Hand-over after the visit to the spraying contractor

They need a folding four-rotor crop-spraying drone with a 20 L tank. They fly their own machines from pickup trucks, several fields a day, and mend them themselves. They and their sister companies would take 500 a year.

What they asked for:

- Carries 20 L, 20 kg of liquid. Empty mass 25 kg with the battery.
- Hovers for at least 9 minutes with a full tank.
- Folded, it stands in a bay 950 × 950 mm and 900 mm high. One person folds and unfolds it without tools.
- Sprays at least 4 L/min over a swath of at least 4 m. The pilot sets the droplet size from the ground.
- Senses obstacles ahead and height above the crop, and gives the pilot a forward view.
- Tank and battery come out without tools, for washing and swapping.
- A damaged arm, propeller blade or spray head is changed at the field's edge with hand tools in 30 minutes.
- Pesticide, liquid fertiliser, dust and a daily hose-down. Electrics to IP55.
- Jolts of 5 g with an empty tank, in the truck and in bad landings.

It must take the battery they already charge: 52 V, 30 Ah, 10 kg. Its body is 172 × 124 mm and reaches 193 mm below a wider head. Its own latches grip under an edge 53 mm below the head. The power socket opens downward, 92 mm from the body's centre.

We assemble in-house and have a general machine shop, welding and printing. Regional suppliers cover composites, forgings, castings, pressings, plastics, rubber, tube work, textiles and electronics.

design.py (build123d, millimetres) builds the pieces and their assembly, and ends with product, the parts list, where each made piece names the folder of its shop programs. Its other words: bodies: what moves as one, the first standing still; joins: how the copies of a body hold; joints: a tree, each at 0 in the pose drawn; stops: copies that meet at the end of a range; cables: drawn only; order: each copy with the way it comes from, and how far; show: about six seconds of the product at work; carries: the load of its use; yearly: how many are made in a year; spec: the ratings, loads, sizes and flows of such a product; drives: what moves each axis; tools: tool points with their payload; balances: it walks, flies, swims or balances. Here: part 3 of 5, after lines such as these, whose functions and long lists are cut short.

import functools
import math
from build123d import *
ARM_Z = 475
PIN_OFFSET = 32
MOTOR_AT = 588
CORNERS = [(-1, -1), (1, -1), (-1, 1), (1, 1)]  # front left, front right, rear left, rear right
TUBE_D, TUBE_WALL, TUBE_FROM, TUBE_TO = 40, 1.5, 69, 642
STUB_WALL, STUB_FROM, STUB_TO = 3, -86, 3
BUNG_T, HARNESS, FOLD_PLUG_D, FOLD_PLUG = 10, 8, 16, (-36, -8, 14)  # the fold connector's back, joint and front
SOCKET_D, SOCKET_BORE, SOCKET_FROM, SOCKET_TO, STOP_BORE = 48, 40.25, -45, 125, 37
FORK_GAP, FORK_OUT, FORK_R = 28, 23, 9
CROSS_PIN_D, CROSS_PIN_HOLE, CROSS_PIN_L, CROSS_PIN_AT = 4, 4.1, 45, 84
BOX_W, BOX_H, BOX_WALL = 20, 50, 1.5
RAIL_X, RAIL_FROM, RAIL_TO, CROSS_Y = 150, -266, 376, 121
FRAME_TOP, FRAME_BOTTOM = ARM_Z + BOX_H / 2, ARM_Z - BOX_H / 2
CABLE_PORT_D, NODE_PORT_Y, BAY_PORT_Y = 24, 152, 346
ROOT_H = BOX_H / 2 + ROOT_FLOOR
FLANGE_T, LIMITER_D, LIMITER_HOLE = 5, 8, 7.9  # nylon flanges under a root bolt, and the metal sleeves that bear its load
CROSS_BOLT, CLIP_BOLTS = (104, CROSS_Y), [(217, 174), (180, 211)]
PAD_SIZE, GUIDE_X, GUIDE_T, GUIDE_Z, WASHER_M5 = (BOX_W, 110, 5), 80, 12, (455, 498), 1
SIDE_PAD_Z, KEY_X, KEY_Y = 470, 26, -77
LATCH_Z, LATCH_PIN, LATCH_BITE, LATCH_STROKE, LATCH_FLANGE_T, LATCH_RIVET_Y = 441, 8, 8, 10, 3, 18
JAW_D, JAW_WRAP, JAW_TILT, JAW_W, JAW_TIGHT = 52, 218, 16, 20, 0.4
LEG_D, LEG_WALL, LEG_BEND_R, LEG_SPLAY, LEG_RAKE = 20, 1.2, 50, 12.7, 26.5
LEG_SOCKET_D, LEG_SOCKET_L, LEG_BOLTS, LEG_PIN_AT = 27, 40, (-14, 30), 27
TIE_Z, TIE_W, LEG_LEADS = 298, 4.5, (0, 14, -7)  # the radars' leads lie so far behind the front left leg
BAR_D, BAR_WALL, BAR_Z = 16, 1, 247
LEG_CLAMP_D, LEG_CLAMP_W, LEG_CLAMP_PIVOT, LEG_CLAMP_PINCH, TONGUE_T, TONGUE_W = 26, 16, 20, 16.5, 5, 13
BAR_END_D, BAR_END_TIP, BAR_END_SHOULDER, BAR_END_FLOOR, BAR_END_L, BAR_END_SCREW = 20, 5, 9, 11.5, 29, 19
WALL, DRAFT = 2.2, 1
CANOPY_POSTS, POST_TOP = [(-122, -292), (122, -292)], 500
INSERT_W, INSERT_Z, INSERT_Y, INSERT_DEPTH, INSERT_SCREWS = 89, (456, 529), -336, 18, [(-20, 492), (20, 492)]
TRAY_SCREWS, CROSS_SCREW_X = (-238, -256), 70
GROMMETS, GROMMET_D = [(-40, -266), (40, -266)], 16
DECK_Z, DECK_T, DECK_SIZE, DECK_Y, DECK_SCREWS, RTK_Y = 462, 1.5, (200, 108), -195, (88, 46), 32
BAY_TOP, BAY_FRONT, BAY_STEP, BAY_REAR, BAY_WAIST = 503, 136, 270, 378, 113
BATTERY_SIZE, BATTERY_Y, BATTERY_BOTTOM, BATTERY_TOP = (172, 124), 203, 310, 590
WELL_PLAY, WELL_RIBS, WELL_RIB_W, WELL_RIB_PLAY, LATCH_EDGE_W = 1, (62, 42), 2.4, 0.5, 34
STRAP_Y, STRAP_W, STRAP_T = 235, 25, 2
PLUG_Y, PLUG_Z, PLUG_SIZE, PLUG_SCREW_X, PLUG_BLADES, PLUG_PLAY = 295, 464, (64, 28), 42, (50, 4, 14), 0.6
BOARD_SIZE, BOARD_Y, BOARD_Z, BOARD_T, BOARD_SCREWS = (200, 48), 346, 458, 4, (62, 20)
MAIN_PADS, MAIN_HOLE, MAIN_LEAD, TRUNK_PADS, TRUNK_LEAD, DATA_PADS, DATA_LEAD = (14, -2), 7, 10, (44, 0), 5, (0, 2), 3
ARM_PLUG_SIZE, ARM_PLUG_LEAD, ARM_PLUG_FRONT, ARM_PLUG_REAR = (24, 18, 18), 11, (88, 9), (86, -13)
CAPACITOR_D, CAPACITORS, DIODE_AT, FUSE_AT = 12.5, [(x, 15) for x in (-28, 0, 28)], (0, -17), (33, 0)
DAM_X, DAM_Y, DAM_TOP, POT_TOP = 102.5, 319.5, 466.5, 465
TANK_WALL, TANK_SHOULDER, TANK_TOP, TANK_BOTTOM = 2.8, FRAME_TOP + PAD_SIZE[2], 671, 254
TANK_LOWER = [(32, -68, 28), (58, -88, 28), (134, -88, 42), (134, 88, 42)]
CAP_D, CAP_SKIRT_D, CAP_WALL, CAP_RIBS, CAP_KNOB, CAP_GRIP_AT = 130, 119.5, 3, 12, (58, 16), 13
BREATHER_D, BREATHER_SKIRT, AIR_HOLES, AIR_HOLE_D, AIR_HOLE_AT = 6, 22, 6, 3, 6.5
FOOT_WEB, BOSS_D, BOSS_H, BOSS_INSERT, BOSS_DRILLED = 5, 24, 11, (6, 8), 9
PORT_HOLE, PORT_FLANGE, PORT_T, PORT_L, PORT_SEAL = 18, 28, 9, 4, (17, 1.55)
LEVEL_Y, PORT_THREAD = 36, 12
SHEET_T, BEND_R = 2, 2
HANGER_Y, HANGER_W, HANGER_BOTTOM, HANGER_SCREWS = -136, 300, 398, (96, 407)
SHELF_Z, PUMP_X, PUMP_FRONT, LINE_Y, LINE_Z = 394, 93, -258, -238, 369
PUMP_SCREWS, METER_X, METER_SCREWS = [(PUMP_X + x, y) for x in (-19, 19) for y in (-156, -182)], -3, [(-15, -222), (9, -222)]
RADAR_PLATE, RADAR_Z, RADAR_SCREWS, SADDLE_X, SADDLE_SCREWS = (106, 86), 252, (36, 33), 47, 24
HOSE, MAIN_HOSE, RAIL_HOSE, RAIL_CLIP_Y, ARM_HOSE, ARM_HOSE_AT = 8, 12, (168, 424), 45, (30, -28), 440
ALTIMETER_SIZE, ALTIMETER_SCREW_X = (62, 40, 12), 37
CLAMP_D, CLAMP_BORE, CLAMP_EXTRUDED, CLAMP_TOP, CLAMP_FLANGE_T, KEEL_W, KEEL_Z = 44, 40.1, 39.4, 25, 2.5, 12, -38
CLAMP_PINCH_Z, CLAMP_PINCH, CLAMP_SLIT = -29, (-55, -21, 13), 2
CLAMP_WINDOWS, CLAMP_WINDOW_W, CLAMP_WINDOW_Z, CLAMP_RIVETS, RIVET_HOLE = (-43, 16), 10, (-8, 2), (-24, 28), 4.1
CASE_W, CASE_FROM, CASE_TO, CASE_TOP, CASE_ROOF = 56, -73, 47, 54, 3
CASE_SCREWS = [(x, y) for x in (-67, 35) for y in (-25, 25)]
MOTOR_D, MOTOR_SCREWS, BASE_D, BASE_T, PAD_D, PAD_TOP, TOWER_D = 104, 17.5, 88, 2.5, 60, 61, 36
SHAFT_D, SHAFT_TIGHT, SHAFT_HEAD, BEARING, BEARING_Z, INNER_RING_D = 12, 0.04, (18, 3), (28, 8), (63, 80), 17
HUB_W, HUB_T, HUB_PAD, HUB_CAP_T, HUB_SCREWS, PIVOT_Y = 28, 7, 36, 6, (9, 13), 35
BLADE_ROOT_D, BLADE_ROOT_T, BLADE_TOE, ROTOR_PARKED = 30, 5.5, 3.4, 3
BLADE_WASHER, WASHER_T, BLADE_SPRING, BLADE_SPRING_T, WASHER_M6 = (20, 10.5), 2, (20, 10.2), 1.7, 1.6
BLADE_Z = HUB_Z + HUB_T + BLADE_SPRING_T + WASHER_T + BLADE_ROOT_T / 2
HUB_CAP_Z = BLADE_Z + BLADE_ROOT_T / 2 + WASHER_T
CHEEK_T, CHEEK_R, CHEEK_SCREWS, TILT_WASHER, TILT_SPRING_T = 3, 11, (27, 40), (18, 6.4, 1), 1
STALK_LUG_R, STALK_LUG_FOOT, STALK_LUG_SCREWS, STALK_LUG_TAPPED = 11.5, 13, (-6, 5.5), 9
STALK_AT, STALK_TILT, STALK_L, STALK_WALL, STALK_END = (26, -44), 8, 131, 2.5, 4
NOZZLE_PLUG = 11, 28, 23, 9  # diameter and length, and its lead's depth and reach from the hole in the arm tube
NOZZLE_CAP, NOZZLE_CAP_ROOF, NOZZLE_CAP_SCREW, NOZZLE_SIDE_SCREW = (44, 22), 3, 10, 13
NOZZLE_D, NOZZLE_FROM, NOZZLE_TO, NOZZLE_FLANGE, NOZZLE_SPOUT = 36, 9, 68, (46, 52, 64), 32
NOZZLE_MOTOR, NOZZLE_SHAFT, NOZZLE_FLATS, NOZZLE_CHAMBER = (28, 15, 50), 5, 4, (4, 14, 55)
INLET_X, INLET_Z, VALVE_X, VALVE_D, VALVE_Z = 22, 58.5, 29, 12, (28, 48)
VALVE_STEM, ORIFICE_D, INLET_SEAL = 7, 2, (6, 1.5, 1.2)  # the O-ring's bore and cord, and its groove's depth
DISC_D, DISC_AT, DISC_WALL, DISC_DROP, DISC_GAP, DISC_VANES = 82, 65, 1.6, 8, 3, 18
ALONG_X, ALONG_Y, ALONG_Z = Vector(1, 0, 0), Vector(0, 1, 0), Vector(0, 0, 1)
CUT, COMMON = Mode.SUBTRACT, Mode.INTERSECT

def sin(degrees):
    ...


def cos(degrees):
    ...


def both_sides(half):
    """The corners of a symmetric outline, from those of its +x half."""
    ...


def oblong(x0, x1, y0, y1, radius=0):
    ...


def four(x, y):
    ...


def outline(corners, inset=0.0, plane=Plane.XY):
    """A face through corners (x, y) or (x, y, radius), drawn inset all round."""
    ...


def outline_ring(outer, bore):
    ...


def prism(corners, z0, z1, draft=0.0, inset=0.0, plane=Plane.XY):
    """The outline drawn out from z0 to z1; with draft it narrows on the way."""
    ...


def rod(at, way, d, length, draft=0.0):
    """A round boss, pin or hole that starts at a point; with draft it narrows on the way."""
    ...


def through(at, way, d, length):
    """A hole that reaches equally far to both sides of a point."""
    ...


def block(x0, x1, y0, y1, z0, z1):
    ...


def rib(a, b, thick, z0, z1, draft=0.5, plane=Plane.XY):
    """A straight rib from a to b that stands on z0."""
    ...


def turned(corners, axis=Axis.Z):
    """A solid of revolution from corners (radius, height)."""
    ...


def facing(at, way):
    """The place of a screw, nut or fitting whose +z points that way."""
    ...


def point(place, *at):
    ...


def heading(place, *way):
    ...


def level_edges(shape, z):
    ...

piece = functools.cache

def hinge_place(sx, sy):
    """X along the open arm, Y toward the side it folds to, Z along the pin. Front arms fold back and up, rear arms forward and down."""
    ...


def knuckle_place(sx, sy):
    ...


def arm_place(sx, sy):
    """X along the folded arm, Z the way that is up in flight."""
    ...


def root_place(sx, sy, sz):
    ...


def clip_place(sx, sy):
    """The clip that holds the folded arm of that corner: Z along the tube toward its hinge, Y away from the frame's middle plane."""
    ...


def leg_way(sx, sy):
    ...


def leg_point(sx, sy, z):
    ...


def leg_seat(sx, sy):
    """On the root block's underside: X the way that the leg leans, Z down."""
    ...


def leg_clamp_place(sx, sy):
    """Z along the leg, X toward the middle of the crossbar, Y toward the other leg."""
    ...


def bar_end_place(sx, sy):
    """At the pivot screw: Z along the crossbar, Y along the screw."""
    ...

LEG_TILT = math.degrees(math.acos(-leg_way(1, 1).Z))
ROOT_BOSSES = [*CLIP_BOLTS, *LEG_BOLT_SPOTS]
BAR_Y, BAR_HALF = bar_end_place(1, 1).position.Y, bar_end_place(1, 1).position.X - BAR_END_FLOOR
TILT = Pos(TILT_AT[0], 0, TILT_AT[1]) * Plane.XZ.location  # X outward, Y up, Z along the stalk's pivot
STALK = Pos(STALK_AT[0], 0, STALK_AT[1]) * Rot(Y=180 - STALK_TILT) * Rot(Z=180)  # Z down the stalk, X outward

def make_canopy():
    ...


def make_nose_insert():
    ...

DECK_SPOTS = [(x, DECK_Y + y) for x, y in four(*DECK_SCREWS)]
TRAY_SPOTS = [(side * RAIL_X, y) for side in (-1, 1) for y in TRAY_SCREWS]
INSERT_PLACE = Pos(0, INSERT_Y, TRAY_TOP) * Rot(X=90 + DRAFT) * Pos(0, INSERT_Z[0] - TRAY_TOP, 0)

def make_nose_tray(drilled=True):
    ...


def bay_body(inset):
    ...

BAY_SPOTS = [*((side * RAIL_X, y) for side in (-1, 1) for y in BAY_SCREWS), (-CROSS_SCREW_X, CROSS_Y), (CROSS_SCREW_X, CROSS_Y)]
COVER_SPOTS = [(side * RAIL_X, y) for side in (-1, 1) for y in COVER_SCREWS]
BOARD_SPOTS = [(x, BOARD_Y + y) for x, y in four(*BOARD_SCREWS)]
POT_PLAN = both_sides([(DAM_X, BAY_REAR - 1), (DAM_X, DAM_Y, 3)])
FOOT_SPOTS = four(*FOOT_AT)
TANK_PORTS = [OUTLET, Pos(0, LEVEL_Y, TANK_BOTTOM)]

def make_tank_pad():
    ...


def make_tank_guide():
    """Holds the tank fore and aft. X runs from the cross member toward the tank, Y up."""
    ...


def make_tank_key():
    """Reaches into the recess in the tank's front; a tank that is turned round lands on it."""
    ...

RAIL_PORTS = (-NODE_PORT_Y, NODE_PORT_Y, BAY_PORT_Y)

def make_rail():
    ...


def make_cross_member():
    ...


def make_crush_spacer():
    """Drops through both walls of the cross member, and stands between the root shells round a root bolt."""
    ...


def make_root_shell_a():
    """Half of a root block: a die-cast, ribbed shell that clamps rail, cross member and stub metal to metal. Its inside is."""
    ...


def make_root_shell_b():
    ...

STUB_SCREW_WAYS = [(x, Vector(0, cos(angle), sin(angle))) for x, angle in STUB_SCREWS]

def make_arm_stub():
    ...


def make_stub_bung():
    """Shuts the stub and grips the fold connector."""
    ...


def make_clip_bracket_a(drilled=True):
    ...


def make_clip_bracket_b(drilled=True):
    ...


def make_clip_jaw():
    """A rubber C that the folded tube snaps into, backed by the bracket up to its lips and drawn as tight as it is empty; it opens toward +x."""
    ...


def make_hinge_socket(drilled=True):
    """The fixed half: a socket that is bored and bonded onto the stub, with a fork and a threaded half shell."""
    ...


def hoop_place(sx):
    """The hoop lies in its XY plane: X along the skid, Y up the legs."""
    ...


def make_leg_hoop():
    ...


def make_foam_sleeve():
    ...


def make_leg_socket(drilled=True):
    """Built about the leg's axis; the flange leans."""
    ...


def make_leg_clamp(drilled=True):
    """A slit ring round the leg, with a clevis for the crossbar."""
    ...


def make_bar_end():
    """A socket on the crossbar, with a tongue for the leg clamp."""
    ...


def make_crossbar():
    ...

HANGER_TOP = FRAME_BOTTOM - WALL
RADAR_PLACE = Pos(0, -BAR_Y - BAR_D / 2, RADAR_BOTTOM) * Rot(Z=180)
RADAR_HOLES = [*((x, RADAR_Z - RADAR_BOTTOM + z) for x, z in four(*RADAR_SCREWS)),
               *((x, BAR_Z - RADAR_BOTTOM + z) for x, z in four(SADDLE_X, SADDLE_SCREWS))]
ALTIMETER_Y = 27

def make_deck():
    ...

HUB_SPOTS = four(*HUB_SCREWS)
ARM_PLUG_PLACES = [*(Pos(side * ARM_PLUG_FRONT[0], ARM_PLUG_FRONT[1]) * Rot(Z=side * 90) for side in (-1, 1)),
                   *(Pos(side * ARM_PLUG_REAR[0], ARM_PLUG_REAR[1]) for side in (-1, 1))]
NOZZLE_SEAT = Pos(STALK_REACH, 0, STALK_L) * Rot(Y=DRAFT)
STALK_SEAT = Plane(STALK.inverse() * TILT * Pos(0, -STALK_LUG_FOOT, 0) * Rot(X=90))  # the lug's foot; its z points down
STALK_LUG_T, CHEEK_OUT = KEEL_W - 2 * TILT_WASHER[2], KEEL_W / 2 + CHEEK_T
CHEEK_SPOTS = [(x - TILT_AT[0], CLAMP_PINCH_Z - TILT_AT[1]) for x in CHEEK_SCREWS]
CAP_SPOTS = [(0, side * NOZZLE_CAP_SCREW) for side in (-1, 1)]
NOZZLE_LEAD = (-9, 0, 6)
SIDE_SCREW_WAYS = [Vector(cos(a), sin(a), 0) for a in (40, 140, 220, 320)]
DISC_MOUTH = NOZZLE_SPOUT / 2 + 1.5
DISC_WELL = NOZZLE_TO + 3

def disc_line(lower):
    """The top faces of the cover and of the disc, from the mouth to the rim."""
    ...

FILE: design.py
@piece
def make_spray_disc():
    lower, flat = DISC_WALL + DISC_GAP, NOZZLE_FLATS / 2 + 0.03
    top = [(5.4, DISC_WELL), (DISC_MOUTH - 2, DISC_WELL, 3), *disc_line(lower)]
    under = [(r, z + DISC_WALL, *rest) for r, z, *rest in reversed(top)]
    with BuildPart() as vanes:
        add([rib((DISC_MOUTH + 4, 0), (DISC_D / 2 - 1, 0), 1.4, DISC_AT + DISC_DROP + lower, DISC_AT, 0).rotate(Axis.Z, k * 360 / DISC_VANES)
             for k in range(DISC_VANES)])
        add(turned([*disc_line(DISC_WALL), *reversed(disc_line(lower + 0.5))]), mode=COMMON)
    with BuildPart() as disc:
        add(turned([(0, NOZZLE_TO + 0.6), (4.6, NOZZLE_TO + 0.6), *top, *under[:-1], (4.8, DISC_WELL + DISC_WALL), (4.7, DISC_WELL + 3),
                    (0, DISC_WELL + 3)]))
        add(vanes.part)
        add(rod((0, 0, NOZZLE_TO), ALONG_Z, NOZZLE_SHAFT + 0.05, 8) & block(-flat, flat, -3, 3, NOZZLE_TO, NOZZLE_TO + 8), mode=CUT)  # two flats drive it
    return disc.part


# ---------------------------------------------------------------- standard parts
HEADS = {"ISO4762": {3: (5.5, 3), 4: (7, 4), 5: (8.5, 5), 6: (10, 6)}, "ISO7380": {3: (5.7, 1.65), 4: (7.6, 2.2), 5: (9.5, 2.75), 6: (10.5, 3.3)},
         "TAPPING": {2.9: (5.5, 2.4), 3.5: (6.6, 2.9), 4.2: (8, 3.5)}}
NUTS = {3: (5.5, 2.4, 4), 4: (7, 3.2, 5), 5: (8, 4.7, 6.2), 6: (10, 5.2, 7)}  # ISO 10511: across flats, hexagon, height
PITCH = {3: 0.5, 4: 0.7, 5: 0.8, 6: 1, 12: 1.75, 14: 1.5}


@piece
def make_screw(name):
    kind, size = name.split()
    d, length = map(float, size.lstrip("M").split("x"))
    head_d, head_h = HEADS[kind][d]
    crown = {"ISO4762": [(head_d / 2, 0.9 * head_h), (0.45 * head_d, head_h)],
             "ISO7380": [(head_d / 2, 0.15 * head_h), (0.42 * head_d, 0.6 * head_h), (0.24 * head_d, head_h)],
             "TAPPING": [(head_d / 2, 0.58 * head_h), (0.33 * head_d, head_h)]}[kind]
    tip_r, tip_l = (0.1 * d, 0.8 * d) if kind == "TAPPING" else (0.38 * d, 0.12 * d)
    with BuildPart() as screw:
        add(turned([(0, -length), (tip_r, -length), (d / 2, tip_l - length), (d / 2, 0), (head_d / 2, 0), *crown, (0, head_h)]))
        with BuildSketch(Plane.XY.offset(head_h)):
            RegularPolygon(d * (0.4 if kind == "ISO4762" else 0.3), 6, major_radius=False)
        extrude(amount=-0.55 * head_h, mode=CUT)
    return screw.part


@piece
def make_lock_nut(d):
    flats, hexagon, height = NUTS[d]
    with BuildPart() as nut:
        with BuildSketch():
            RegularPolygon(flats / 2, 6, major_radius=False)
        extrude(amount=hexagon)
        add(rod((0, 0, 0), ALONG_Z, 0.92 * flats, height))
        add(rod((0, 0, 0), ALONG_Z, d, height), mode=CUT)
    return nut.part


@piece
def make_ring(outer, bore, height):
    """Washers and the rings of bearings."""
    with BuildPart() as ring:
        extrude(outline_ring(outer, bore), height)
    return ring.part


@piece
def make_insert():
    """A heat-set M5 insert; its face is at z = 0."""
    with BuildPart() as insert:
        extrude(outline_ring(BOSS_INSERT[0], 5), -BOSS_INSERT[1])
    return insert.part


@piece
def make_cross_pin():
    with BuildPart() as pin:
        Cylinder(CROSS_PIN_D / 2, CROSS_PIN_L, align=(Align.CENTER, Align.CENTER, Align.MIN))
        chamfer(pin.edges().filter_by(GeomType.CIRCLE), 0.4)
    return pin.part


@piece
def make_o_ring(bore, cord):
    with BuildPart() as ring:
        Torus((bore + cord) / 2, cord / 2)
    return ring.part


@piece
def make_breather():
    """An umbrella valve. Its skirt covers the cap's air holes: it lifts as the pump draws, and lets no liquid out. The cap's top is z = 0."""
    r, rim, under = BREATHER_D / 2, BREATHER_SKIRT / 2, -CAP_WALL
    with BuildPart() as valve:
        add(turned([(0, 1), (r + 0.5, 1), (r + 1.2, 0), (r, 0), (r, under), (r + 1.2, under), (r + 1.2, under - 1), (rim - 1, under), (rim, under),
                    (rim, under - 0.4), (r + 1.2, under - 1.8), (0, under - 2)]))
    return valve.part


@piece
def make_blind_rivet(grip):
    """ISO 15977, 4 mm, as it is set through walls that are together so thick."""
    with BuildPart() as rivet:
        add(turned([(1, 1.3), (2.5, 1.1), (4, 0.3), (4, 0), (2, 0), (2, -grip), (2.8, -grip), (2.8, -grip - 1.5, 1), (1, -grip - 2.5)]))
    return rivet.part


@piece
def make_cable_tie():
    """Round the leg and the two leads, which lie toward +x."""
    leg, leads, reach = LEG_D / 2, 4.3, Vector(LEG_LEADS).length
    lean = math.degrees(math.asin((leg - leads) / reach))
    with BuildPart() as tie:
        with BuildSketch():
            for more, mode in ((1, Mode.ADD), (0, CUT)):
                ends = [(x + (r + more) * sin(lean), (r + more) * cos(lean)) for x, r in ((0, leg), (reach, leads))]
                back, front = (-leg - more, 0), (reach + leads + more, 0)
                other = [(x, -y) for x, y in ends]
                add(Face(Wire([Edge.make_line(*ends), Edge.make_three_point_arc(ends[1], front, other[1]), Edge.make_line(*other),
                               Edge.make_three_point_arc(other[0], back, ends[0])])), mode=mode)
            with Locations((0, leg + 3)):
                Rectangle(6, 5)
        extrude(amount=TIE_W / 2, both=True)
    return tie.part


@piece
def make_grommet():
    with BuildPart() as grommet:
        add(turned([(5.5, -WALL - 2), (GROMMET_D / 2 + 2, -WALL - 2), (GROMMET_D / 2 + 2, -WALL), (GROMMET_D / 2, -WALL), (GROMMET_D / 2, 0),
                    (GROMMET_D / 2 + 2, 0), (GROMMET_D / 2 + 2, 2), (5.5, 2)]))
    return grommet.part


@piece
def make_cable_bush(hole, bore, length):
    """A rubber sleeve in a cable's hole; its flange lies under z = 0."""
    with BuildPart() as bush:
        add(turned([(bore / 2, -1), (hole / 2 + 1, -1), (hole / 2 + 1, 0), (hole / 2, 0), (hole / 2, length), (bore / 2, length)]))
    return bush.part


@piece
def make_blanking_plug():
    r = CABLE_PORT_D / 2
    with BuildPart() as plug:
        add(turned([(0, -1), (r + 1, -1), (r + 1, 0), (r, 0), (r, BOX_WALL + 1), (0, BOX_WALL + 1)]))
    return plug.part


@piece
def make_rail_plug():
    section = oblong(-BOX_W / 2, BOX_W / 2, -BOX_H / 2, BOX_H / 2, 2)
    with BuildPart() as plug:
        add([prism(section, 0, -3, plane=Plane.XZ), prism(section, 0, 8, inset=BOX_WALL, plane=Plane.XZ)])
        add(prism(section, 0, 8, inset=2 * BOX_WALL, plane=Plane.XZ), mode=CUT)
    return plug.part


@piece
def make_rail_hose_clip():
    """Built about the hose; its pad sticks to the rail's outer face."""
    face = RAIL_X + BOX_W / 2 - RAIL_HOSE[0]
    with BuildPart() as clip:
        with BuildSketch(Plane.XZ):
            add(outline([(face, -2), (face + 3, -2), (face + 3, 12), (face + 2, 48), (face, 48)]))
            Circle(HOSE / 2 + 2)
            Circle(HOSE / 2 + 0.2, mode=CUT)
            add(outline(oblong(0, HOSE, -3, 3)), mode=CUT)
        extrude(amount=8, both=True)
    return clip.part


@piece
def make_arm_hose_clip():
    """Built about the arm tube, with the hose toward +y."""
    reach = math.hypot(*ARM_HOSE)
    with BuildPart() as clip:
        with BuildSketch(Plane.YZ):
            Circle(TUBE_D / 2 + 2)
            add(outline(oblong(0, reach, -1.5, 1.5)))
            with Locations((reach, 0)):
                Circle(HOSE / 2 + 2)
                Circle(HOSE / 2 + 0.2, mode=CUT)
            Circle(TUBE_D / 2, mode=CUT)
            add([outline(oblong(reach, reach + HOSE, -3, 3)), outline(oblong(-TUBE_D, 0, -16, 16))], mode=CUT)
        extrude(amount=5, both=True)
    return clip.part


# ---------------------------------------------------------------- bought units
ESC_Z = 31


@piece
def make_speed_controller():
    with BuildPart() as esc:
        add(prism([(-66, -19, 3), (-30, -19, 3), (-30, -12, 1), (24, -12, 3), (24, 12, 3), (-30, 12, 1), (-30, 19, 3), (-66, 19, 3)], ESC_Z,
                  ESC_Z + 2))
        add(block(-64, -34, -17, 17, ESC_Z + 2, CASE_TOP - CASE_ROOF))  # the transistors' heat spreader
        add([rod((-12, y, ESC_Z + 6), ALONG_X, 9, 30) for y in (-6, 6)])  # capacitors
        add(block(-30, -20, -8, 8, ESC_Z + 2, ESC_Z + 6))  # phase terminals
    return esc.part


@piece
def make_nozzle_motor():
    d, top, end = NOZZLE_MOTOR
    with BuildPart() as motor:
        add(turned([(0, top), (d / 2 - 1, top), (d / 2, top + 1), (d / 2, end), (NOZZLE_SHAFT / 2 + 0.03, end), (NOZZLE_SHAFT / 2 + 0.03, end - 5),
                    (7.3, end - 5), (7.3, top + 7), (0, top + 7)]))
    return motor.part


DISC_NUT_AT = DISC_WELL + 3


@piece
def make_nozzle_rotor():
    _, top, end = NOZZLE_MOTOR
    r = NOZZLE_SHAFT / 2
    with BuildPart() as rotor:
        add(turned([(0, top + 7.3), (7, top + 7.3), (7, end - 5.1), (r, end - 5.1), (r, DISC_NUT_AT - 0.3), (1.5, DISC_NUT_AT - 0.3),
                    (1.5, DISC_NUT_AT + 5), (0, DISC_NUT_AT + 5)]))
        add([block(*sorted((side * NOZZLE_FLATS / 2, side * 3)), -3, 3, NOZZLE_TO + 0.6, DISC_NUT_AT) for side in (-1, 1)], mode=CUT)
    return rotor.part


@piece
def make_nozzle_elbow():
    """It swivels on its hollow M6 bolt, and seals with an O-ring in its shoulder."""
    (ring, cord, depth), inlet, seat = INLET_SEAL, Vector(INLET_X, 0, INLET_Z), Vector(VALVE_X, 0, VALVE_Z[1])
    with BuildPart() as elbow:
        add([rod(inlet, ALONG_X, 11, 13), rod(seat, ALONG_Z, 10, INLET_Z - VALVE_Z[1]), rod(inlet + ALONG_X * 13, ALONG_X, 7, 2)])
        add(rod(inlet, ALONG_X, ring + 2.4 * cord, depth), mode=CUT)
        add(through(inlet, ALONG_X, ring, 10))
        add([through(inlet, ALONG_X, 3, 18), rod(seat, ALONG_Z, VALVE_STEM, 6), rod(seat, ALONG_Z, 3.5, INLET_Z - VALVE_Z[1])], mode=CUT)
    return elbow.part


@piece
def make_drip_valve():
    """It shuts the hose at the nozzle when the pump stops, and its orifice shares the flow evenly between the two sides. Its inside is."""
    (top, end), r, stem = VALVE_Z, VALVE_D / 2, VALVE_STEM / 2
    with BuildPart() as valve:
        add(turned([(2.5, top), (r - 0.5, top), (r, top + 0.5), (r, end), (stem, end), (stem, end + 5.5), (2, end + 5.5), (2, end + 1),
                    (ORIFICE_D / 2, end + 1), (ORIFICE_D / 2, end), (2.5, end - 2)]))
    return valve.part


PUMP_AXIS, PUMP_REAR, PUMP_HALF, PUMP_PORT_D = Vector(PUMP_X, 0, 365), -148, 23.5, 14


@piece
def make_pump():
    with BuildPart() as pump:
        add(prism(oblong(PUMP_X - PUMP_HALF, PUMP_X + PUMP_HALF, 338, SHELF_Z - 1, 4), -PUMP_FRONT - 6, -PUMP_FRONT - 40, plane=Plane.XZ))
        add(prism(oblong(PUMP_X - 15, PUMP_X + 15, 337, 372, 3), -PUMP_FRONT - 7, -PUMP_FRONT + 6, 4, plane=Plane.XZ))  # pressure switch
        add([rod((PUMP_X + x, PUMP_FRONT + y, z), ALONG_Y, 5, 8) for x, y, z in ((0, -7.5, 353), (-18, 4, 388), (18, 4, 388), (0, 4, 385))])  # screw heads
        add(rod(PUMP_AXIS + ALONG_Y * PUMP_REAR, -ALONG_Y, 50, 72))
        add(block(PUMP_X - 24, PUMP_X + 24, -189, -149, SHELF_Z - 9, SHELF_Z))
        add(through((PUMP_X, LINE_Y, LINE_Z), ALONG_X, PUMP_PORT_D, 88))
        add(through((PUMP_X, LINE_Y, LINE_Z), ALONG_X, 8, 88), mode=CUT)
        add([rod((x, y, SHELF_Z), -ALONG_Z, 4, 8) for x, y in PUMP_SCREWS], mode=CUT)
        add(rod(PUMP_AXIS + ALONG_Y * PUMP_REAR, -ALONG_Y, 8.06, 40), mode=CUT)
    return pump.part


@piece
def make_pump_rotor():
    with BuildPart() as rotor:
        add([rod(PUMP_AXIS + ALONG_Y * (PUMP_REAR - 39.9), ALONG_Y, 8, 42), rod(PUMP_AXIS + ALONG_Y * (PUMP_REAR + 0.2), ALONG_Y, 44, 20)])
    return rotor.part


@piece
def make_hose_nut():
    with BuildPart() as nut:
        with BuildSketch():
            RegularPolygon(10.5, 6, major_radius=False)
        extrude(amount=13)
        add(rod((0, 0, 0), ALONG_Z, 17, 25))
        add([rod((0, 0, 0), ALONG_Z, PUMP_PORT_D, 11), rod((0, 0, 0), ALONG_Z, 12, 25)], mode=CUT)
    return nut.part


@piece
def make_coupler():
    with BuildPart() as coupler:
        add(turned([(4, -10), (6, -10), (6, 0), (9.5, 0), (9.5, 5), (8, 5), (8, 21), (10.5, 21), (10.5, 30), (6, 30), (6, 18), (4, 18)]))
    return coupler.part


SPLIT_AT = 26


@piece
def make_splitter():
    with BuildPart() as splitter:
        add([rod((0, 0, -12), ALONG_Z, 12, 12), rod((0, 0, 0), ALONG_Z, 20, 36), *(rod((x, 0, SPLIT_AT), ALONG_Y, 12, 16) for x in (-5.5, 5.5))])
        add([rod((0, 0, -12), ALONG_Z, 8, 42), *(rod((x, 0, SPLIT_AT), ALONG_Y, 6, 16) for x in (-5, 5))], mode=CUT)
    return splitter.part


METER_BOTTOM, METER_HALF = 358, 20


@piece
def make_flow_meter():
    with BuildPart() as meter:
        add(prism(oblong(METER_X - 23, METER_X + 23, LINE_Y - 10, -216, 3), SHELF_Z, SHELF_Z - 8))
        add(prism(oblong(METER_X - 16, METER_X + METER_HALF, METER_BOTTOM, SHELF_Z - 6, 8), -LINE_Y + 11, -LINE_Y - 16, plane=Plane.XZ))
        add(rod((METER_X - 3, LINE_Y - 15, LINE_Z + 1), ALONG_Y, 15, 5))
        add([rod((METER_X, LINE_Y, LINE_Z), ALONG_X, 12, METER_HALF), rod((METER_X, LINE_Y + 16, LINE_Z), -ALONG_Y, 9, 18)], mode=CUT)
        add([rod((x, y, SHELF_Z), -ALONG_Z, 3, 7) for x, y in METER_SCREWS], mode=CUT)
    return meter.part


@piece
def make_collet():
    with BuildPart() as collet:
        add(turned([(4.5, -8), (6, -8), (6, 0), (9, 0), (9, 4), (7.5, 4), (7.5, 7), (10, 7), (10, 11), (4.5, 11)]))
    return collet.part


CAMERA_Z = SHELF_Z + SHEET_T


@piece
def make_camera():
    with BuildPart() as camera:
        add(prism(oblong(METER_X - 19, METER_X + 14, CAMERA_Z, CAMERA_Z + 21, 4), 243, 228, plane=Plane.XZ))
        add(rod((METER_X - 2, -243, CAMERA_Z + 11), -ALONG_Y, 13, 6))
        add(rod((METER_X - 2, -249, CAMERA_Z + 11), ALONG_Y, 9, 1.5), mode=CUT)
    return camera.part


RADAR_FLANGE_T = 10


@piece
def make_obstacle_radar():
    """Built face up."""
    with BuildPart() as radar:
        add(prism(oblong(-41, 41, -38, 38, 6), 0, RADAR_FLANGE_T))
        add(prism(oblong(-32.5, 32.5, -31, 31, 4), RADAR_FLANGE_T, 30, 4))
        add(rod((0, 36, 7), ALONG_Y, 13, 16))  # cable gland
        add([rod((x, y, 0), ALONG_Z, 3.2, RADAR_FLANGE_T) for x, y in four(*RADAR_SCREWS)], mode=CUT)
    return radar.part

@piece
def make_height_radar():
    width, depth, height = ALTIMETER_SIZE
    with BuildPart() as radar:
        add(prism(oblong(-width / 2, width / 2, -depth / 2, depth / 2, 4), 0, -height, 2))
        add(prism(oblong(-ALTIMETER_SCREW_X - 5, ALTIMETER_SCREW_X + 5, -7, 7, 4), 0, -5))
        add([rod((side * ALTIMETER_SCREW_X, 0, 0), -ALONG_Z, 3, 5) for side in (-1, 1)], mode=CUT)
    return radar.part


SOCKET_PITCH = 12


@piece
def make_module(width, depth, height, fins=0):
    """A cased electronic unit with a row of keyed sockets on its front and its back."""
    with BuildPart() as module:
        add(prism(oblong(-width / 2, width / 2, -depth / 2, depth / 2, 3), 0, height))
        with Locations((0, 0, height / 2)):
            with GridLocations(SOCKET_PITCH, depth, width // 14, 2):
                Box(9, 4, 5, mode=CUT)
        if fins:
            with Locations((0, 0, height)):
                with GridLocations(width / (fins + 1), 1, fins, 1):
                    Box(3, depth, 6, mode=CUT)
    return module.part


@piece
def make_rtk_antenna():
    with BuildPart() as antenna:
        add(turned([(0, 0), (13, 0), (13, 4), (4, 6), (4, 80), (26, 82), (26, 96, 6), (0, 98)]))
    return antenna.part


ANTENNA_LEAN, ANTENNA_KNEE, ANTENNA_L, ANTENNA_TAB = 21, (-19, 0, -46), 132, WASHER_M5


@piece
def make_radio_antenna():
    """It hangs from a tab under a root bolt; the whip leans toward +x."""
    with BuildPart() as antenna:
        with BuildSketch():
            with Locations((ANTENNA_KNEE[0] / 2, 0)):
                SlotCenterToCenter(-ANTENNA_KNEE[0], 11)
            Circle(2.75, mode=CUT)
        extrude(amount=-ANTENNA_TAB)
        add(rod((ANTENNA_KNEE[0], 0, 0), -ALONG_Z, 9, -ANTENNA_KNEE[2]))
        with Locations(ANTENNA_KNEE):
            Sphere(5.2)
        add(rod(ANTENNA_KNEE, (sin(ANTENNA_LEAN), 0, -cos(ANTENNA_LEAN)), 8, ANTENNA_L, 0.5))
    return antenna.part


BLADES = oblong(-PLUG_BLADES[0] / 2, PLUG_BLADES[0] / 2, PLUG_Y - PLUG_BLADES[1] / 2, PLUG_Y + PLUG_BLADES[1] / 2)


@piece
def make_battery():
    width, depth = BATTERY_SIZE
    with BuildPart() as battery:
        add(prism(oblong(-width / 2, width / 2, BATTERY_Y - depth / 2, BATTERY_Y + depth / 2, 8), BATTERY_BOTTOM, BAY_TOP))
        chamfer(level_edges(battery.part, BATTERY_BOTTOM), 4)
        add(prism(oblong(-BAY_WAIST, BAY_WAIST, BAY_FRONT + 1, BAY_STEP - 1, 10), BAY_TOP, BATTERY_TOP, 5))
        add(prism(oblong(-PLUG_SIZE[0] / 2 - 9, PLUG_SIZE[0] / 2 + 9, BAY_STEP - 20, PLUG_Y + 21, 5), BAY_TOP, BAY_TOP + 48))  # socket and switch
        slot = [(x + math.copysign(PLUG_PLAY, x), y) for x, y, _ in BLADES]  # its long sides are the sprung contacts, and a funnel leads to them
        add([prism(slot, BAY_TOP, BAY_TOP + PLUG_BLADES[2] + 1), prism(slot, BAY_TOP, BAY_TOP + 5, 30, -3)], mode=CUT)
        add(prism(both_sides([(78, BATTERY_TOP - 1), (62, BATTERY_TOP + 40, 14)]), -BATTERY_Y - 11, -BATTERY_Y + 11, plane=Plane.XZ))  # handle
        add(prism(both_sides([(60, BATTERY_TOP), (50, BATTERY_TOP + 27, 8)]), -BATTERY_Y - 12, -BATTERY_Y + 12, plane=Plane.XZ), mode=CUT)
        for side in (-1, 1):  # sprung latches under the bay's floor
            barb = [(side * (width / 2 - 1), FRAME_BOTTOM - 14), (side * (width / 2 + WELL_PLAY + 0.8), FRAME_BOTTOM - 2),
                    (side * (width / 2 + WELL_PLAY + 0.8), FRAME_BOTTOM - 0.1), (side * (width / 2 - 1), FRAME_BOTTOM - 0.1)]
            add(prism(barb, -BATTERY_Y - 15, -BATTERY_Y + 15, plane=Plane.XZ))
    return battery.part


@piece
def make_battery_strap():
    """Screwed to both rails by its end plates, and drawn tight over the battery by a hand-closed buckle."""
    top, end = BATTERY_TOP + STRAP_T, FRAME_TOP + STRAP_T
    half = [(107, BATTERY_TOP), (140.5, FRAME_TOP), (RAIL_X + 9, FRAME_TOP), (RAIL_X + 9, end), (141.9, end), (108.4, top)]
    with BuildPart() as strap:
        add(prism(both_sides(half), -STRAP_Y - STRAP_W / 2, -STRAP_Y + STRAP_W / 2, plane=Plane.XZ))
        add(block(15, 55, STRAP_Y - 15, STRAP_Y + 15, top - 1, top + 6))  # buckle
        add([through((side * RAIL_X, STRAP_Y, FRAME_TOP), ALONG_Z, 4.5, 6) for side in (-1, 1)], mode=CUT)
    return strap.part


@piece
def make_battery_plug():
    (width, depth), tip = PLUG_SIZE, BAY_TOP + PLUG_BLADES[2]
    with BuildPart() as plug:
        add(prism(oblong(-width / 2, width / 2, PLUG_Y - depth / 2, PLUG_Y + depth / 2, 4), PLUG_Z, BAY_TOP - 0.5))
        add(prism(oblong(-PLUG_SCREW_X - 6, PLUG_SCREW_X + 6, PLUG_Y - 7, PLUG_Y + 7, 5), PLUG_Z, PLUG_Z + 3))
        add([prism(BLADES, PLUG_Z, tip - 4), prism(BLADES, tip - 4, tip, 20)])
        add([rod((side * PLUG_SCREW_X, PLUG_Y, PLUG_Z), ALONG_Z, 4.5, 3) for side in (-1, 1)], mode=CUT)
    return plug.part


@piece
def make_arm_plug():
    """An upright socket with its angled plug on it, keyed by two cut corners; the cable leaves toward -y."""
    width, depth, height = ARM_PLUG_SIZE
    with BuildPart() as plug:
        extrude(outline(both_sides([(width / 2, -depth / 2), (width / 2, depth / 2 - 3), (width / 2 - 3, depth / 2)])), height)
    return plug.part


@piece
def make_fold_connector():
    """A keyed, mated pair that is slim enough to be drawn through rail, root block and arm tube on its cable."""
    (back, joint, front), r, boot = FOLD_PLUG, FOLD_PLUG_D / 2, HARNESS / 2 + 1
    with BuildPart() as connector:
        add(turned([(0, back), (boot, back), (r, back + 5), (r, joint - 0.5), (r - 1, joint - 0.5), (r - 1, joint), (r, joint), (r, front - 5),
                    (boot, front), (0, front)], Axis.X))
    return connector.part


@piece
def make_nozzle_plug():
    """A sealed socket in the arm tube's wall with its angle plug on it; the spray head's lead leaves toward +x."""
    d, length, depth, reach = NOZZLE_PLUG
    with BuildPart() as plug:
        add([rod((0, 0, 3), -ALONG_Z, NOZZLE_LEAD[2], 4), rod((0, 0, 0), -ALONG_Z, d, length), rod((0, 0, -depth), ALONG_X, 7, reach)])
        add(rod((0, 0, 3), -ALONG_Z, 4.1, 9), mode=CUT)
    return plug.part


BOARD_LEADS = [*((side * x, BOARD_Y + y, d) for side in (-1, 1) for (x, y), d in ((MAIN_PADS, MAIN_LEAD), (TRUNK_PADS, TRUNK_LEAD))),
               (DATA_PADS[0], BOARD_Y + DATA_PADS[1], DATA_LEAD)]


@piece
def make_potting():
    """Resin, poured behind the bay's dam until it covers the power board, its joints and the ends of its leads."""
    floor = FRAME_BOTTOM + WALL
    with BuildPart() as resin:
        add(prism(POT_PLAN, floor, POT_TOP, -0.5) & bay_body(WALL))
        add(prism(oblong(-BOARD_SIZE[0] / 2, BOARD_SIZE[0] / 2, BOARD_Y - BOARD_SIZE[1] / 2, BOARD_Y + BOARD_SIZE[1] / 2, 3), BOARD_Z,
                  BOARD_Z + BOARD_T), mode=CUT)
        add([rod((x, y, floor), ALONG_Z, 7, BOARD_Z - floor) for x, y in BOARD_SPOTS], mode=CUT)
        add([rod((x, y, BOARD_Z + BOARD_T), ALONG_Z, HEADS["TAPPING"][2.9][0], HEADS["TAPPING"][2.9][1]) for x, y in BOARD_SPOTS], mode=CUT)
        add([rod((x, y, BOARD_Z + BOARD_T), ALONG_Z, d, POT_TOP - BOARD_Z) for x, y, d in BOARD_LEADS], mode=CUT)
        add([place * make_arm_plug() for place in ARM_PLUGS], mode=CUT)
        with Locations(BOARD * Pos(0, 0, BOARD_T)):
            with Locations(*CAPACITORS):
                Cylinder(CAPACITOR_D / 2 + 0.2, 2 * BOARD_T + 3, mode=CUT)
            with Locations(DIODE_AT, FUSE_AT):
                Box(8.4, 6.4, 5.6, mode=CUT)
    return resin.part


LATCH_TIP, LATCH_BODY = TANK_LOWER[-1][0] - LATCH_BITE - RAIL_X, (-BOX_W / 2, 14)  # from the rail's middle, outward


@piece
def make_tank_latch():
    """The flanged body of an index plunger, under the rail's bottom face."""
    axis = LATCH_Z - FRAME_BOTTOM
    with BuildPart() as body:
        add(prism(oblong(-BOX_W / 2, BOX_W / 2, -LATCH_RIVET_Y - 6, LATCH_RIVET_Y + 6, 4), 0, -LATCH_FLANGE_T))
        add(prism(both_sides([(7, axis - 7, 6.9), (7, 0)]), *LATCH_BODY, plane=Plane.YZ))
        add(through((0, 0, axis), ALONG_X, LATCH_PIN + 0.1, 40), mode=CUT)
        add([rod((0, side * LATCH_RIVET_Y, 0), -ALONG_Z, RIVET_HOLE, LATCH_FLANGE_T) for side in (-1, 1)], mode=CUT)
    return body.part


@piece
def make_latch_pin():
    """Its spring holds it in the tank's groove; pulled and turned by its knob, it rests out."""
    r, knob = LATCH_PIN / 2, LATCH_BODY[1]
    with BuildPart() as pin:
        add(turned([(0, LATCH_TIP), (r - 0.8, LATCH_TIP), (r, LATCH_TIP + 0.8), (r, knob), (6, knob), (6, knob + 7), (9, knob + 10), (9, knob + 15, 2),
                    (0, knob + 15)], Axis.X))
    return pin.part


PORT_STUB, COUPLING_L, COUPLING_NOSE, COUPLING_ELBOW, COUPLING_REACH = PORT_T + PORT_L, 18, (11, 12), 11, 18


@piece
def make_outlet():
    """A filter nipple with the valved socket of a dry-break coupling; its shoulder is at z = 0. The valve is drawn open."""
    nose, mouth = COUPLING_NOSE[0] / 2, -COUPLING_L
    with BuildPart() as outlet:
        add(turned([(4, PORT_STUB), (PORT_THREAD / 2, PORT_STUB), (PORT_THREAD / 2, 0), (10, 0), (10, -6), (9, -6), (9, mouth), (nose + 0.5, mouth),
                    (nose - 0.4, mouth + 1.5), (nose - 0.4, mouth + 2), (nose, mouth + 2), (nose, mouth + COUPLING_NOSE[1]), (4, mouth + COUPLING_NOSE[1])]))
    return outlet.part


@piece
def make_hose_coupling():
    """The coupling's valved plug, with an elbow for the hose, which leaves toward -y. Its shoulder is at z = 0."""
    (nose_d, nose_l), elbow = COUPLING_NOSE, (0, 0, -COUPLING_ELBOW)
    with BuildPart() as plug:
        add([rod((0, 0, 0), ALONG_Z, nose_d, nose_l), rod((0, 0, 0), -ALONG_Z, 18, COUPLING_ELBOW + 9), rod(elbow, -ALONG_Y, 16, COUPLING_REACH)])
        add(turned(oblong(nose_d / 2 - 0.5, nose_d, 0, 2.05)), mode=CUT)  # the socket's latch drops in here
        add([rod((0, 0, nose_l), -ALONG_Z, 8, nose_l + COUPLING_ELBOW + 5), rod(elbow, -ALONG_Y, 7.5, COUPLING_REACH)], mode=CUT)
    return plug.part


LEVEL_HEAD, LEVEL_PLUG = 7, (8, 6, 14)  # the socket's diameter and length, and the plug's height


@piece
def make_level_switch():
    with BuildPart() as switch:
        add([rod((0, 0, 0), ALONG_Z, PORT_THREAD, PORT_STUB), rod((0, 0, 0), -ALONG_Z, 20, LEVEL_HEAD), rod((0, 0, 0), ALONG_Z, 9, 44),
             rod((0, 0, -LEVEL_HEAD), -ALONG_Z, *LEVEL_PLUG[:2])])
    return switch.part


@piece
def make_level_plug():
    """Its lead leaves toward -y."""
    d, length, height = LEVEL_PLUG
    with BuildPart() as plug:
        add([rod((0, 0, 0), -ALONG_Z, d + 4, height), rod((0, 0, 4 - height), -ALONG_Y, 7, height)])
        add(rod((0, 0, 0), -ALONG_Z, d, length), mode=CUT)
    return plug.part


# ---------------------------------------------------------------- where each copy goes
FLIP = Rot(X=180)
ARM_NAMES = ["front left", "front right", "rear left", "rear right"]
SPINS = [1, -1, -1, 1]  # +1 is counter-clockwise from above
HINGES = [hinge_place(*c) for c in CORNERS]
KNUCKLES = [knuckle_place(*c) for c in CORNERS]
ARMS = [arm_place(*c) for c in CORNERS]
MOTORS = [arm * Pos(MOTOR_AT, 0, 0) for arm in ARMS]
STALKS = [motor * STALK for motor in MOTORS[2:]]
TILTS = [motor * TILT for motor in MOTORS[2:]]
NOZZLES = [stalk * NOZZLE_SEAT for stalk in STALKS]
PINS = [hinge * Pos(0, PIN_OFFSET, 0) * (FLIP if heading(hinge, 0, 0, 1).Z < 0 else Rot()) for hinge in HINGES]
LAMPS = [Plane(point(arm, TUBE_TO, 0, 0), x_dir=heading(arm, 0, 1, 0), z_dir=heading(arm, 1, 0, 0)).location for arm in ARMS]
ROTORS = [motor * Rot(Z=sx * ROTOR_PARKED * (sy < 0)) for motor, (sx, sy) in zip(MOTORS, CORNERS)]
PIVOTS = [rotor * Pos(0, side * PIVOT_Y, 0) for rotor in ROTORS for side in (-1, 1)]
BLADE_TURNS = [side * (90 + BLADE_TOE) for _ in MOTORS for side in (-1, 1)]
BLADE_PLACES = [pivot * Pos(0, 0, BLADE_Z) * Rot(Z=math.copysign(90, turn) + turn) for pivot, turn in zip(PIVOTS, BLADE_TURNS)]
ROOTS = {hand: [(sx, sy, sz) for sz in (-1, 1) for sx, sy in CORNERS if sx * sy * sz == hand] for hand in (1, -1)}
CLIPS = [*(clip_place(sx, -1) for sx in (-1, 1)), *(Pos(0, 0, ARM_Z) * FLIP * Pos(0, 0, -ARM_Z) * clip_place(sx, -1) for sx in (-1, 1))]
JAWS = [clip * Rot(Z=JAW_TILT if sx > 0 else 180 - JAW_TILT) for clip, (sx, _) in zip(CLIPS, CORNERS)]
LEG_SOCKETS = [leg_seat(*c) * Rot(Y=LEG_TILT) for c in CORNERS]
LEG_CLAMPS = [leg_clamp_place(*c) for c in CORNERS]
BAR_ENDS = [bar_end_place(*c) for c in CORNERS]
BARS = [Plane((0, sy * BAR_Y, BAR_Z), x_dir=ALONG_X, z_dir=ALONG_X.cross(heading(bar_end_place(1, sy), 0, 1, 0))).location for sy in (-1, 1)]
FOAMS = [hoop_place(sx) * (Rot() if sx * sy > 0 else Rot(Y=180)) for sx, sy in CORNERS]
RAIL_BUSHES = [facing((side * (RAIL_X + wall * (BOX_W / 2 - BOX_WALL)), y, ARM_Z), ALONG_X * side * wall) for side in (-1, 1) for wall in (-1, 1)
               for y in RAIL_PORTS if y != BAY_PORT_Y or wall < 0]
RAIL_BLANKS = [facing((side * (RAIL_X + BOX_W / 2), BAY_PORT_Y, ARM_Z), ALONG_X * -side) for side in (-1, 1)]
RAIL_CLIPS = [Pos(side * RAIL_HOSE[0], RAIL_CLIP_Y, RAIL_HOSE[1]) * Rot(Z=90 - 90 * side) for side in (-1, 1)]
LATCHES = [Pos(side * RAIL_X, 0, FRAME_BOTTOM) * Rot(Z=90 - 90 * side) for side in (-1, 1)]
TANK_PADS = [*(Pos(side * RAIL_X, 0, FRAME_TOP) for side in (-1, 1)),  # two carry the tank, two hold it sideways
             *(Pos(side * (RAIL_X - BOX_W / 2), 0, SIDE_PAD_Z) * Rot(Y=-90 * side) for side in (-1, 1))]
TANK_KEY = Plane((KEY_X - GUIDE_T / 2, BOX_W / 2 - CROSS_Y, 0), x_dir=ALONG_Y, z_dir=ALONG_X).location
TIE = Plane(leg_point(-1, -1, TIE_Z), x_dir=Vector(LEG_LEADS) - leg_way(-1, -1) * leg_way(-1, -1).dot(Vector(LEG_LEADS)), z_dir=leg_way(-1, -1)).location
RIVETS = [motor * facing((x, side * CLAMP_D / 2, 0), ALONG_Y * side) for motor in MOTORS for side in (-1, 1) for x in CLAMP_RIVETS]
ARM_CLIPS = [arm * Pos(ARM_HOSE_AT, 0, 0) * Rot(X=math.degrees(math.atan2(ARM_HOSE[1], sx * ARM_HOSE[0])))
             for arm, (sx, _) in zip(ARMS[2:], CORNERS[2:])]
TANK_GUIDES = [Plane((sx * GUIDE_X + sy * GUIDE_T / 2, sy * (CROSS_Y - BOX_W / 2), 0), x_dir=ALONG_Y * -sy, z_dir=ALONG_X * -sy).location
               for sx, sy in CORNERS]
OUTLET_SEAT, LEVEL_SEAT = (port * Pos(0, 0, -PORT_T) for port in TANK_PORTS)
COUPLING, LEVEL_SOCKET = OUTLET_SEAT * Pos(0, 0, -COUPLING_L), LEVEL_SEAT * Pos(0, 0, -LEVEL_HEAD)
DECK = Pos(0, DECK_Y, DECK_Z)
DECK_TOP = DECK * Pos(0, 0, DECK_T)
BOARD = Pos(0, BOARD_Y, BOARD_Z)
ARM_PLUGS = [BOARD * Pos(0, 0, BOARD_T) * place for place in ARM_PLUG_PLACES]
RADAR_FACE = RADAR_PLACE * Pos(0, SHEET_T, 0)
MODULES = {"Flight controller": ((0, -18), (64, 54, 18, 8)), "Power module": ((68, -8), (44, 56, 16, 5)), "Signal hub": ((-68, -20), (46, 36, 12)),
           "Receiver": ((-62, 26), (44, 30, 12))}
ANTENNA = Pos(-CLIP_BOLTS[0][0], -CLIP_BOLTS[0][1], ARM_Z - ROOT_H - FLANGE_T) * Rot(Z=180)


def root_bolts():
    """The faces that head and nut of each bolt through a root block press on."""
    for sx, sy in CORNERS:
        for spot in [CROSS_BOLT, *ROOT_BOSSES]:
            above = spot in CLIP_BOLTS and sy > 0
            below, at = spot in ROOT_BOSSES and not above, Pos(sx * spot[0], sy * spot[1], ARM_Z)
            yield at * Pos(0, 0, ROOT_H + FLANGE_T * above), at * Pos(0, 0, -ROOT_H - FLANGE_T * below) * FLIP


LIMITERS = [Pos(sx * x, sy * y, ARM_Z + (ROOT_H if (x, y) in CLIP_BOLTS and sy > 0 else -ROOT_H - FLANGE_T)) for sx, sy in CORNERS for x, y in ROOT_BOSSES]
ON_WASHER = Pos(0, 0, WASHER_M5)
# Under one nut, the antenna's tab serves as the washer.
ROOT_WASHERS = [*(head for head, _ in root_bolts()), *(nut for _, nut in root_bolts() if nut.position != ANTENNA.position)]


def up(spots, z):
    return [Pos(x, y, z) for x, y in spots]


def down(spots, z):
    return [Pos(x, y, z) * FLIP for x, y in spots]


def on_each(places, *spots):
    return [place * spot for place in places for spot in spots]


TO_X, TO_Y = Rot(Y=90), Rot(X=-90)  # turn a part's +z toward +x, +y
FROM_X, FROM_Y = Rot(Y=-90), Rot(X=90)
CROSS_SPOTS = [(side * CROSS_SCREW_X, -CROSS_Y) for side in (-1, 1)]
# Screws in tapped metal get medium-strength thread locker; the others have a nylon-insert nut or cut their own thread.
SCREWS = {  # name: size, places
    "Root bolt": ("ISO4762 M5x70", [head * ON_WASHER for head, _ in root_bolts()]),
    "Stub screw": ("ISO7380 M3x8", on_each(HINGES, *(facing(ALONG_X * x + way * SOCKET_D / 2, way) for x, way in STUB_SCREW_WAYS))),
    "Hinge bolt": ("ISO4762 M6x55", on_each(PINS, Pos(0, 0, FORK_OUT))),
    "Leg bolt": ("ISO7380 M4x35", on_each(LEG_SOCKETS, Pos(LEG_SOCKET_D / 2, 0, LEG_PIN_AT) * TO_X)),
    "Clevis screw": ("ISO7380 M4x18", on_each(LEG_CLAMPS, Pos(LEG_CLAMP_PIVOT, -TONGUE_T / 2 - 3.4, 0) * FROM_Y)),
    "Leg clamp screw": ("ISO7380 M3x12", on_each(LEG_CLAMPS, Pos(-3.7, LEG_CLAMP_PINCH, 0) * FROM_X)),
    "Bar screw": ("ISO7380 M3x25", on_each(BAR_ENDS, Pos(0, -BAR_END_D / 2, BAR_END_SCREW) * FROM_Y)),
    "Tray screw": ("TAPPING 4.2x9.5", down(TRAY_SPOTS, FRAME_BOTTOM - WALL)),
    "Hanger screw": ("TAPPING 4.2x13", down(CROSS_SPOTS, HANGER_TOP - SHEET_T)),
    "Bay screw": ("TAPPING 4.2x9.5", up(BAY_SPOTS, BAY_TOP)),
    "Rear cover screw": ("TAPPING 4.2x13", up(COVER_SPOTS, BAY_TOP + WALL)),
    "Strap screw": ("TAPPING 4.2x9.5", up([(-RAIL_X, STRAP_Y), (RAIL_X, STRAP_Y)], FRAME_TOP + STRAP_T)),
    "Canopy screw": ("TAPPING 4.2x9.5", up(CROSS_SPOTS, FRAME_TOP + WALL)),
    "Post screw": ("TAPPING 3.5x13", down(CANOPY_POSTS, POST_TOP - WALL)),
    "Insert screw": ("TAPPING 2.9x13", [INSERT_PLACE * Pos(x, z - INSERT_Z[0], -WALL + 0.2) * FLIP for x, z in INSERT_SCREWS]),
    "Deck screw": ("TAPPING 2.9x9.5", up(DECK_SPOTS, DECK_Z + DECK_T)),
    "Board screw": ("TAPPING 2.9x9.5", up(BOARD_SPOTS, BOARD_Z + BOARD_T)),
    "Plug screw": ("TAPPING 4.2x13", up([(-PLUG_SCREW_X, PLUG_Y), (PLUG_SCREW_X, PLUG_Y)], PLUG_Z + 3)),
    "Shelf screw": ("ISO7380 M4x10", [Pos(side * HANGER_SCREWS[0], HANGER_Y - SHEET_T, HANGER_SCREWS[1]) * FROM_Y for side in (-1, 1)]),
    "Pump screw": ("ISO7380 M4x8", up(PUMP_SCREWS, SHELF_Z + SHEET_T)),
    "Meter screw": ("ISO7380 M3x8", up(METER_SCREWS, SHELF_Z + SHEET_T)),
    "Radar screw": ("ISO7380 M3x18", [RADAR_FACE * Pos(x, RADAR_FLANGE_T, z) * TO_Y for x, z in RADAR_HOLES[:4]]),
    "Saddle screw": ("ISO7380 M3x10", [RADAR_FACE * Pos(x, 0, z) * TO_Y for x, z in RADAR_HOLES[4:]]),
    "Aim screw": ("ISO7380 M3x6", [Pos(side * SADDLE_X, -BAR_Y + BAR_D / 2 + 6, BAR_Z) * TO_Y for side in (-1, 1)]),
    "Height radar screw": ("ISO7380 M3x6", [RADAR_PLACE * Pos(side * ALTIMETER_SCREW_X, ALTIMETER_Y, SHEET_T) for side in (-1, 1)]),
    "Foot screw": ("ISO7380 M5x12", down(FOOT_SPOTS, TANK_BOTTOM - BOSS_H - FOOT_WEB)),
    "Pinch screw": ("ISO4762 M4x12", on_each(MOTORS, *(Pos(x, -KEEL_W / 2, CLAMP_PINCH_Z) * FROM_Y for x in CLAMP_PINCH))),
    "Case screw": ("ISO4762 M3x8", on_each(MOTORS, *down(CASE_SCREWS, CLAMP_TOP - CLAMP_FLANGE_T))),
    "Motor screw": ("ISO4762 M4x10", on_each(MOTORS, *down(four(MOTOR_SCREWS, MOTOR_SCREWS), CASE_TOP - CASE_ROOF))),
    "Shaft screw": ("ISO7380 M5x10", on_each(MOTORS, Pos(0, 0, BEARING_Z[0] - 1.2) * FLIP)),
    "Hub screw": ("ISO7380 M4x35", on_each(ROTORS, *up(HUB_SPOTS, HUB_CAP_Z + HUB_CAP_T))),
    "Blade bolt": ("ISO7380 M6x12", on_each(PIVOTS, Pos(0, 0, HUB_CAP_Z + HUB_CAP_T + WASHER_M6))),
    "Cheek screw": ("ISO4762 M4x25", on_each(TILTS, *up(CHEEK_SPOTS, CHEEK_OUT))),
    "Stalk bolt": ("ISO7380 M6x30", on_each(TILTS, Pos(0, 0, CHEEK_OUT))),
    "Stalk screw": ("ISO7380 M4x12", on_each(STALKS, *(STALK_SEAT.location * Pos(x, 0, STALK_END) for x in STALK_LUG_SCREWS))),
    "Nozzle screw": ("ISO7380 M4x14", on_each(NOZZLES, *up(CAP_SPOTS, NOZZLE_CAP_ROOF))),
    "Nozzle side screw": ("ISO7380 M3x8", on_each(NOZZLES, *(facing(ALONG_Z * NOZZLE_SIDE_SCREW + way * NOZZLE_CAP[0] / 2, way)
                                                             for way in SIDE_SCREW_WAYS))),
}
LOCK_NUTS = {
    "Root nut": (5, [nut * ON_WASHER for _, nut in root_bolts()]),
    "Hinge nut": (6, on_each(PINS, Pos(0, 0, -FORK_OUT) * FLIP)),
    "Leg nut": (4, on_each(LEG_SOCKETS, Pos(-LEG_SOCKET_D / 2, 0, LEG_PIN_AT) * FROM_X)),
    "Clevis nut": (4, on_each(LEG_CLAMPS, Pos(LEG_CLAMP_PIVOT, TONGUE_T / 2 + 3.4, 0) * TO_Y)),
    "Leg clamp nut": (3, on_each(LEG_CLAMPS, Pos(3.7, LEG_CLAMP_PINCH, 0) * TO_X)),
    "Bar nut": (3, on_each(BAR_ENDS, Pos(0, BAR_END_D / 2, BAR_END_SCREW) * TO_Y)),
    "Shelf nut": (4, [Pos(side * HANGER_SCREWS[0], HANGER_Y + SHEET_T, HANGER_SCREWS[1]) * TO_Y for side in (-1, 1)]),
    "Radar nut": (3, [RADAR_PLACE * Pos(x, 0, z) * FROM_Y for x, z in RADAR_HOLES[:4]]),
    "Cheek nut": (4, on_each(TILTS, *down(CHEEK_SPOTS, -CHEEK_OUT))),
    "Stalk nut": (6, on_each(TILTS, Pos(0, 0, -CHEEK_OUT - TILT_SPRING_T) * FLIP)),
    "Nozzle nut": (4, on_each(NOZZLES, *down(CAP_SPOTS, -STALK_END))),
    "Disc nut": (3, on_each(NOZZLES, Pos(0, 0, DISC_NUT_AT))),
}


def screws(name):
    return [place * make_screw(SCREWS[name][0]) for place in SCREWS[name][1]]


def nuts(name):
    return [place * make_lock_nut(LOCK_NUTS[name][0]) for place in LOCK_NUTS[name][1]]


def copies(shape, places, *spots):
    return [place * shape for place in (on_each(places, *spots) if spots else places)]


if __name__ == "__main__":
    assembly = Compound(children=[
        *copies(make_rail(), up([(-RAIL_X, 0), (RAIL_X, 0)], ARM_Z)),  # Rail
        *copies(make_cable_bush(CABLE_PORT_D, CABLE_PORT_D - 2, BOX_WALL), RAIL_BUSHES),  # Rail grommet
        *copies(make_blanking_plug(), RAIL_BLANKS),  # Blanking plug
        *copies(make_rail_plug(), [Pos(side * RAIL_X, RAIL_TO, ARM_Z) for side in (-1, 1)]),  # Rail plug
        *copies(make_rail_hose_clip(), RAIL_CLIPS),  # Rail hose clip
        *copies(make_cross_member(), up([(0, -CROSS_Y), (0, CROSS_Y)], ARM_Z)),  # Cross member
        *copies(make_crush_spacer(), up(four(*CROSS_BOLT), FRAME_BOTTOM)),  # Crush spacer
        *copies(make_root_shell_a(), [root_place(*c) for c in ROOTS[1]]),  # Root shell A
        *copies(make_root_shell_b(), [root_place(*c) for c in ROOTS[-1]]),  # Root shell B
        *copies(make_arm_stub(), HINGES),  # Arm stub
        *copies(make_stub_bung(), HINGES, Pos(STUB_TO - BUNG_T, 0, 0) * TO_X),  # Stub bung
        *copies(make_fold_connector(), HINGES),  # Fold connector
        *copies(make_hinge_socket(), HINGES),  # Hinge socket
        *copies(make_clip_bracket_a(), CLIPS[1::2]),  # Clip bracket A
        *copies(make_clip_bracket_b(), CLIPS[::2]),  # Clip bracket B
        *copies(make_clip_jaw(), JAWS),  # Clip jaw
        *copies(make_ring(LIMITER_D, 5.5, FLANGE_T), LIMITERS),  # Limiter
        *copies(make_tank_pad(), TANK_PADS),  # Tank pad
        *copies(make_tank_guide(), TANK_GUIDES),  # Tank guide
        TANK_KEY * make_tank_key(),  # Tank key-1
        *copies(make_tank_latch(), LATCHES),  # Tank latch
        *copies(make_latch_pin(), LATCHES, Pos(0, 0, LATCH_Z - FRAME_BOTTOM)),  # Latch pin
        *copies(make_blind_rivet(LATCH_FLANGE_T + BOX_WALL), LATCHES, *down([(0, -LATCH_RIVET_Y), (0, LATCH_RIVET_Y)], -LATCH_FLANGE_T)),  # Latch rivet
        *copies(make_leg_hoop(), [hoop_place(-1), hoop_place(1)]),  # Leg hoop
        *copies(make_foam_sleeve(), FOAMS),  # Foam sleeve
        *copies(make_leg_socket(), LEG_SOCKETS),  # Leg socket
        *copies(make_leg_clamp(), LEG_CLAMPS),  # Leg clamp
        *copies(make_bar_end(), BAR_ENDS),  # Bar end
        *copies(make_crossbar(), BARS),  # Crossbar
        TIE * make_cable_tie(),  # Cable tie-1
        Pos() * make_canopy(),  # Canopy-1
        INSERT_PLACE * make_nose_insert(),  # Nose insert-1
        Pos() * make_nose_tray(),  # Nose tray-1
        *copies(make_grommet(), up(GROMMETS, FRAME_BOTTOM)),  # Grommet
        DECK * make_deck(),  # Deck-1
        DECK_TOP * Pos(*MODULES["Flight controller"][0]) * make_module(*MODULES["Flight controller"][1]),  # Flight controller-1
        DECK_TOP * Pos(*MODULES["Power module"][0]) * make_module(*MODULES["Power module"][1]),  # Power module-1
        DECK_TOP * Pos(*MODULES["Signal hub"][0]) * make_module(*MODULES["Signal hub"][1]),  # Signal hub-1
        DECK_TOP * Pos(*MODULES["Receiver"][0]) * make_module(*MODULES["Receiver"][1]),  # Receiver-1
        DECK_TOP * Pos(0, RTK_Y) * make_rtk_antenna(),  # RTK antenna-1
        ANTENNA * make_radio_antenna(),  # Radio antenna-1
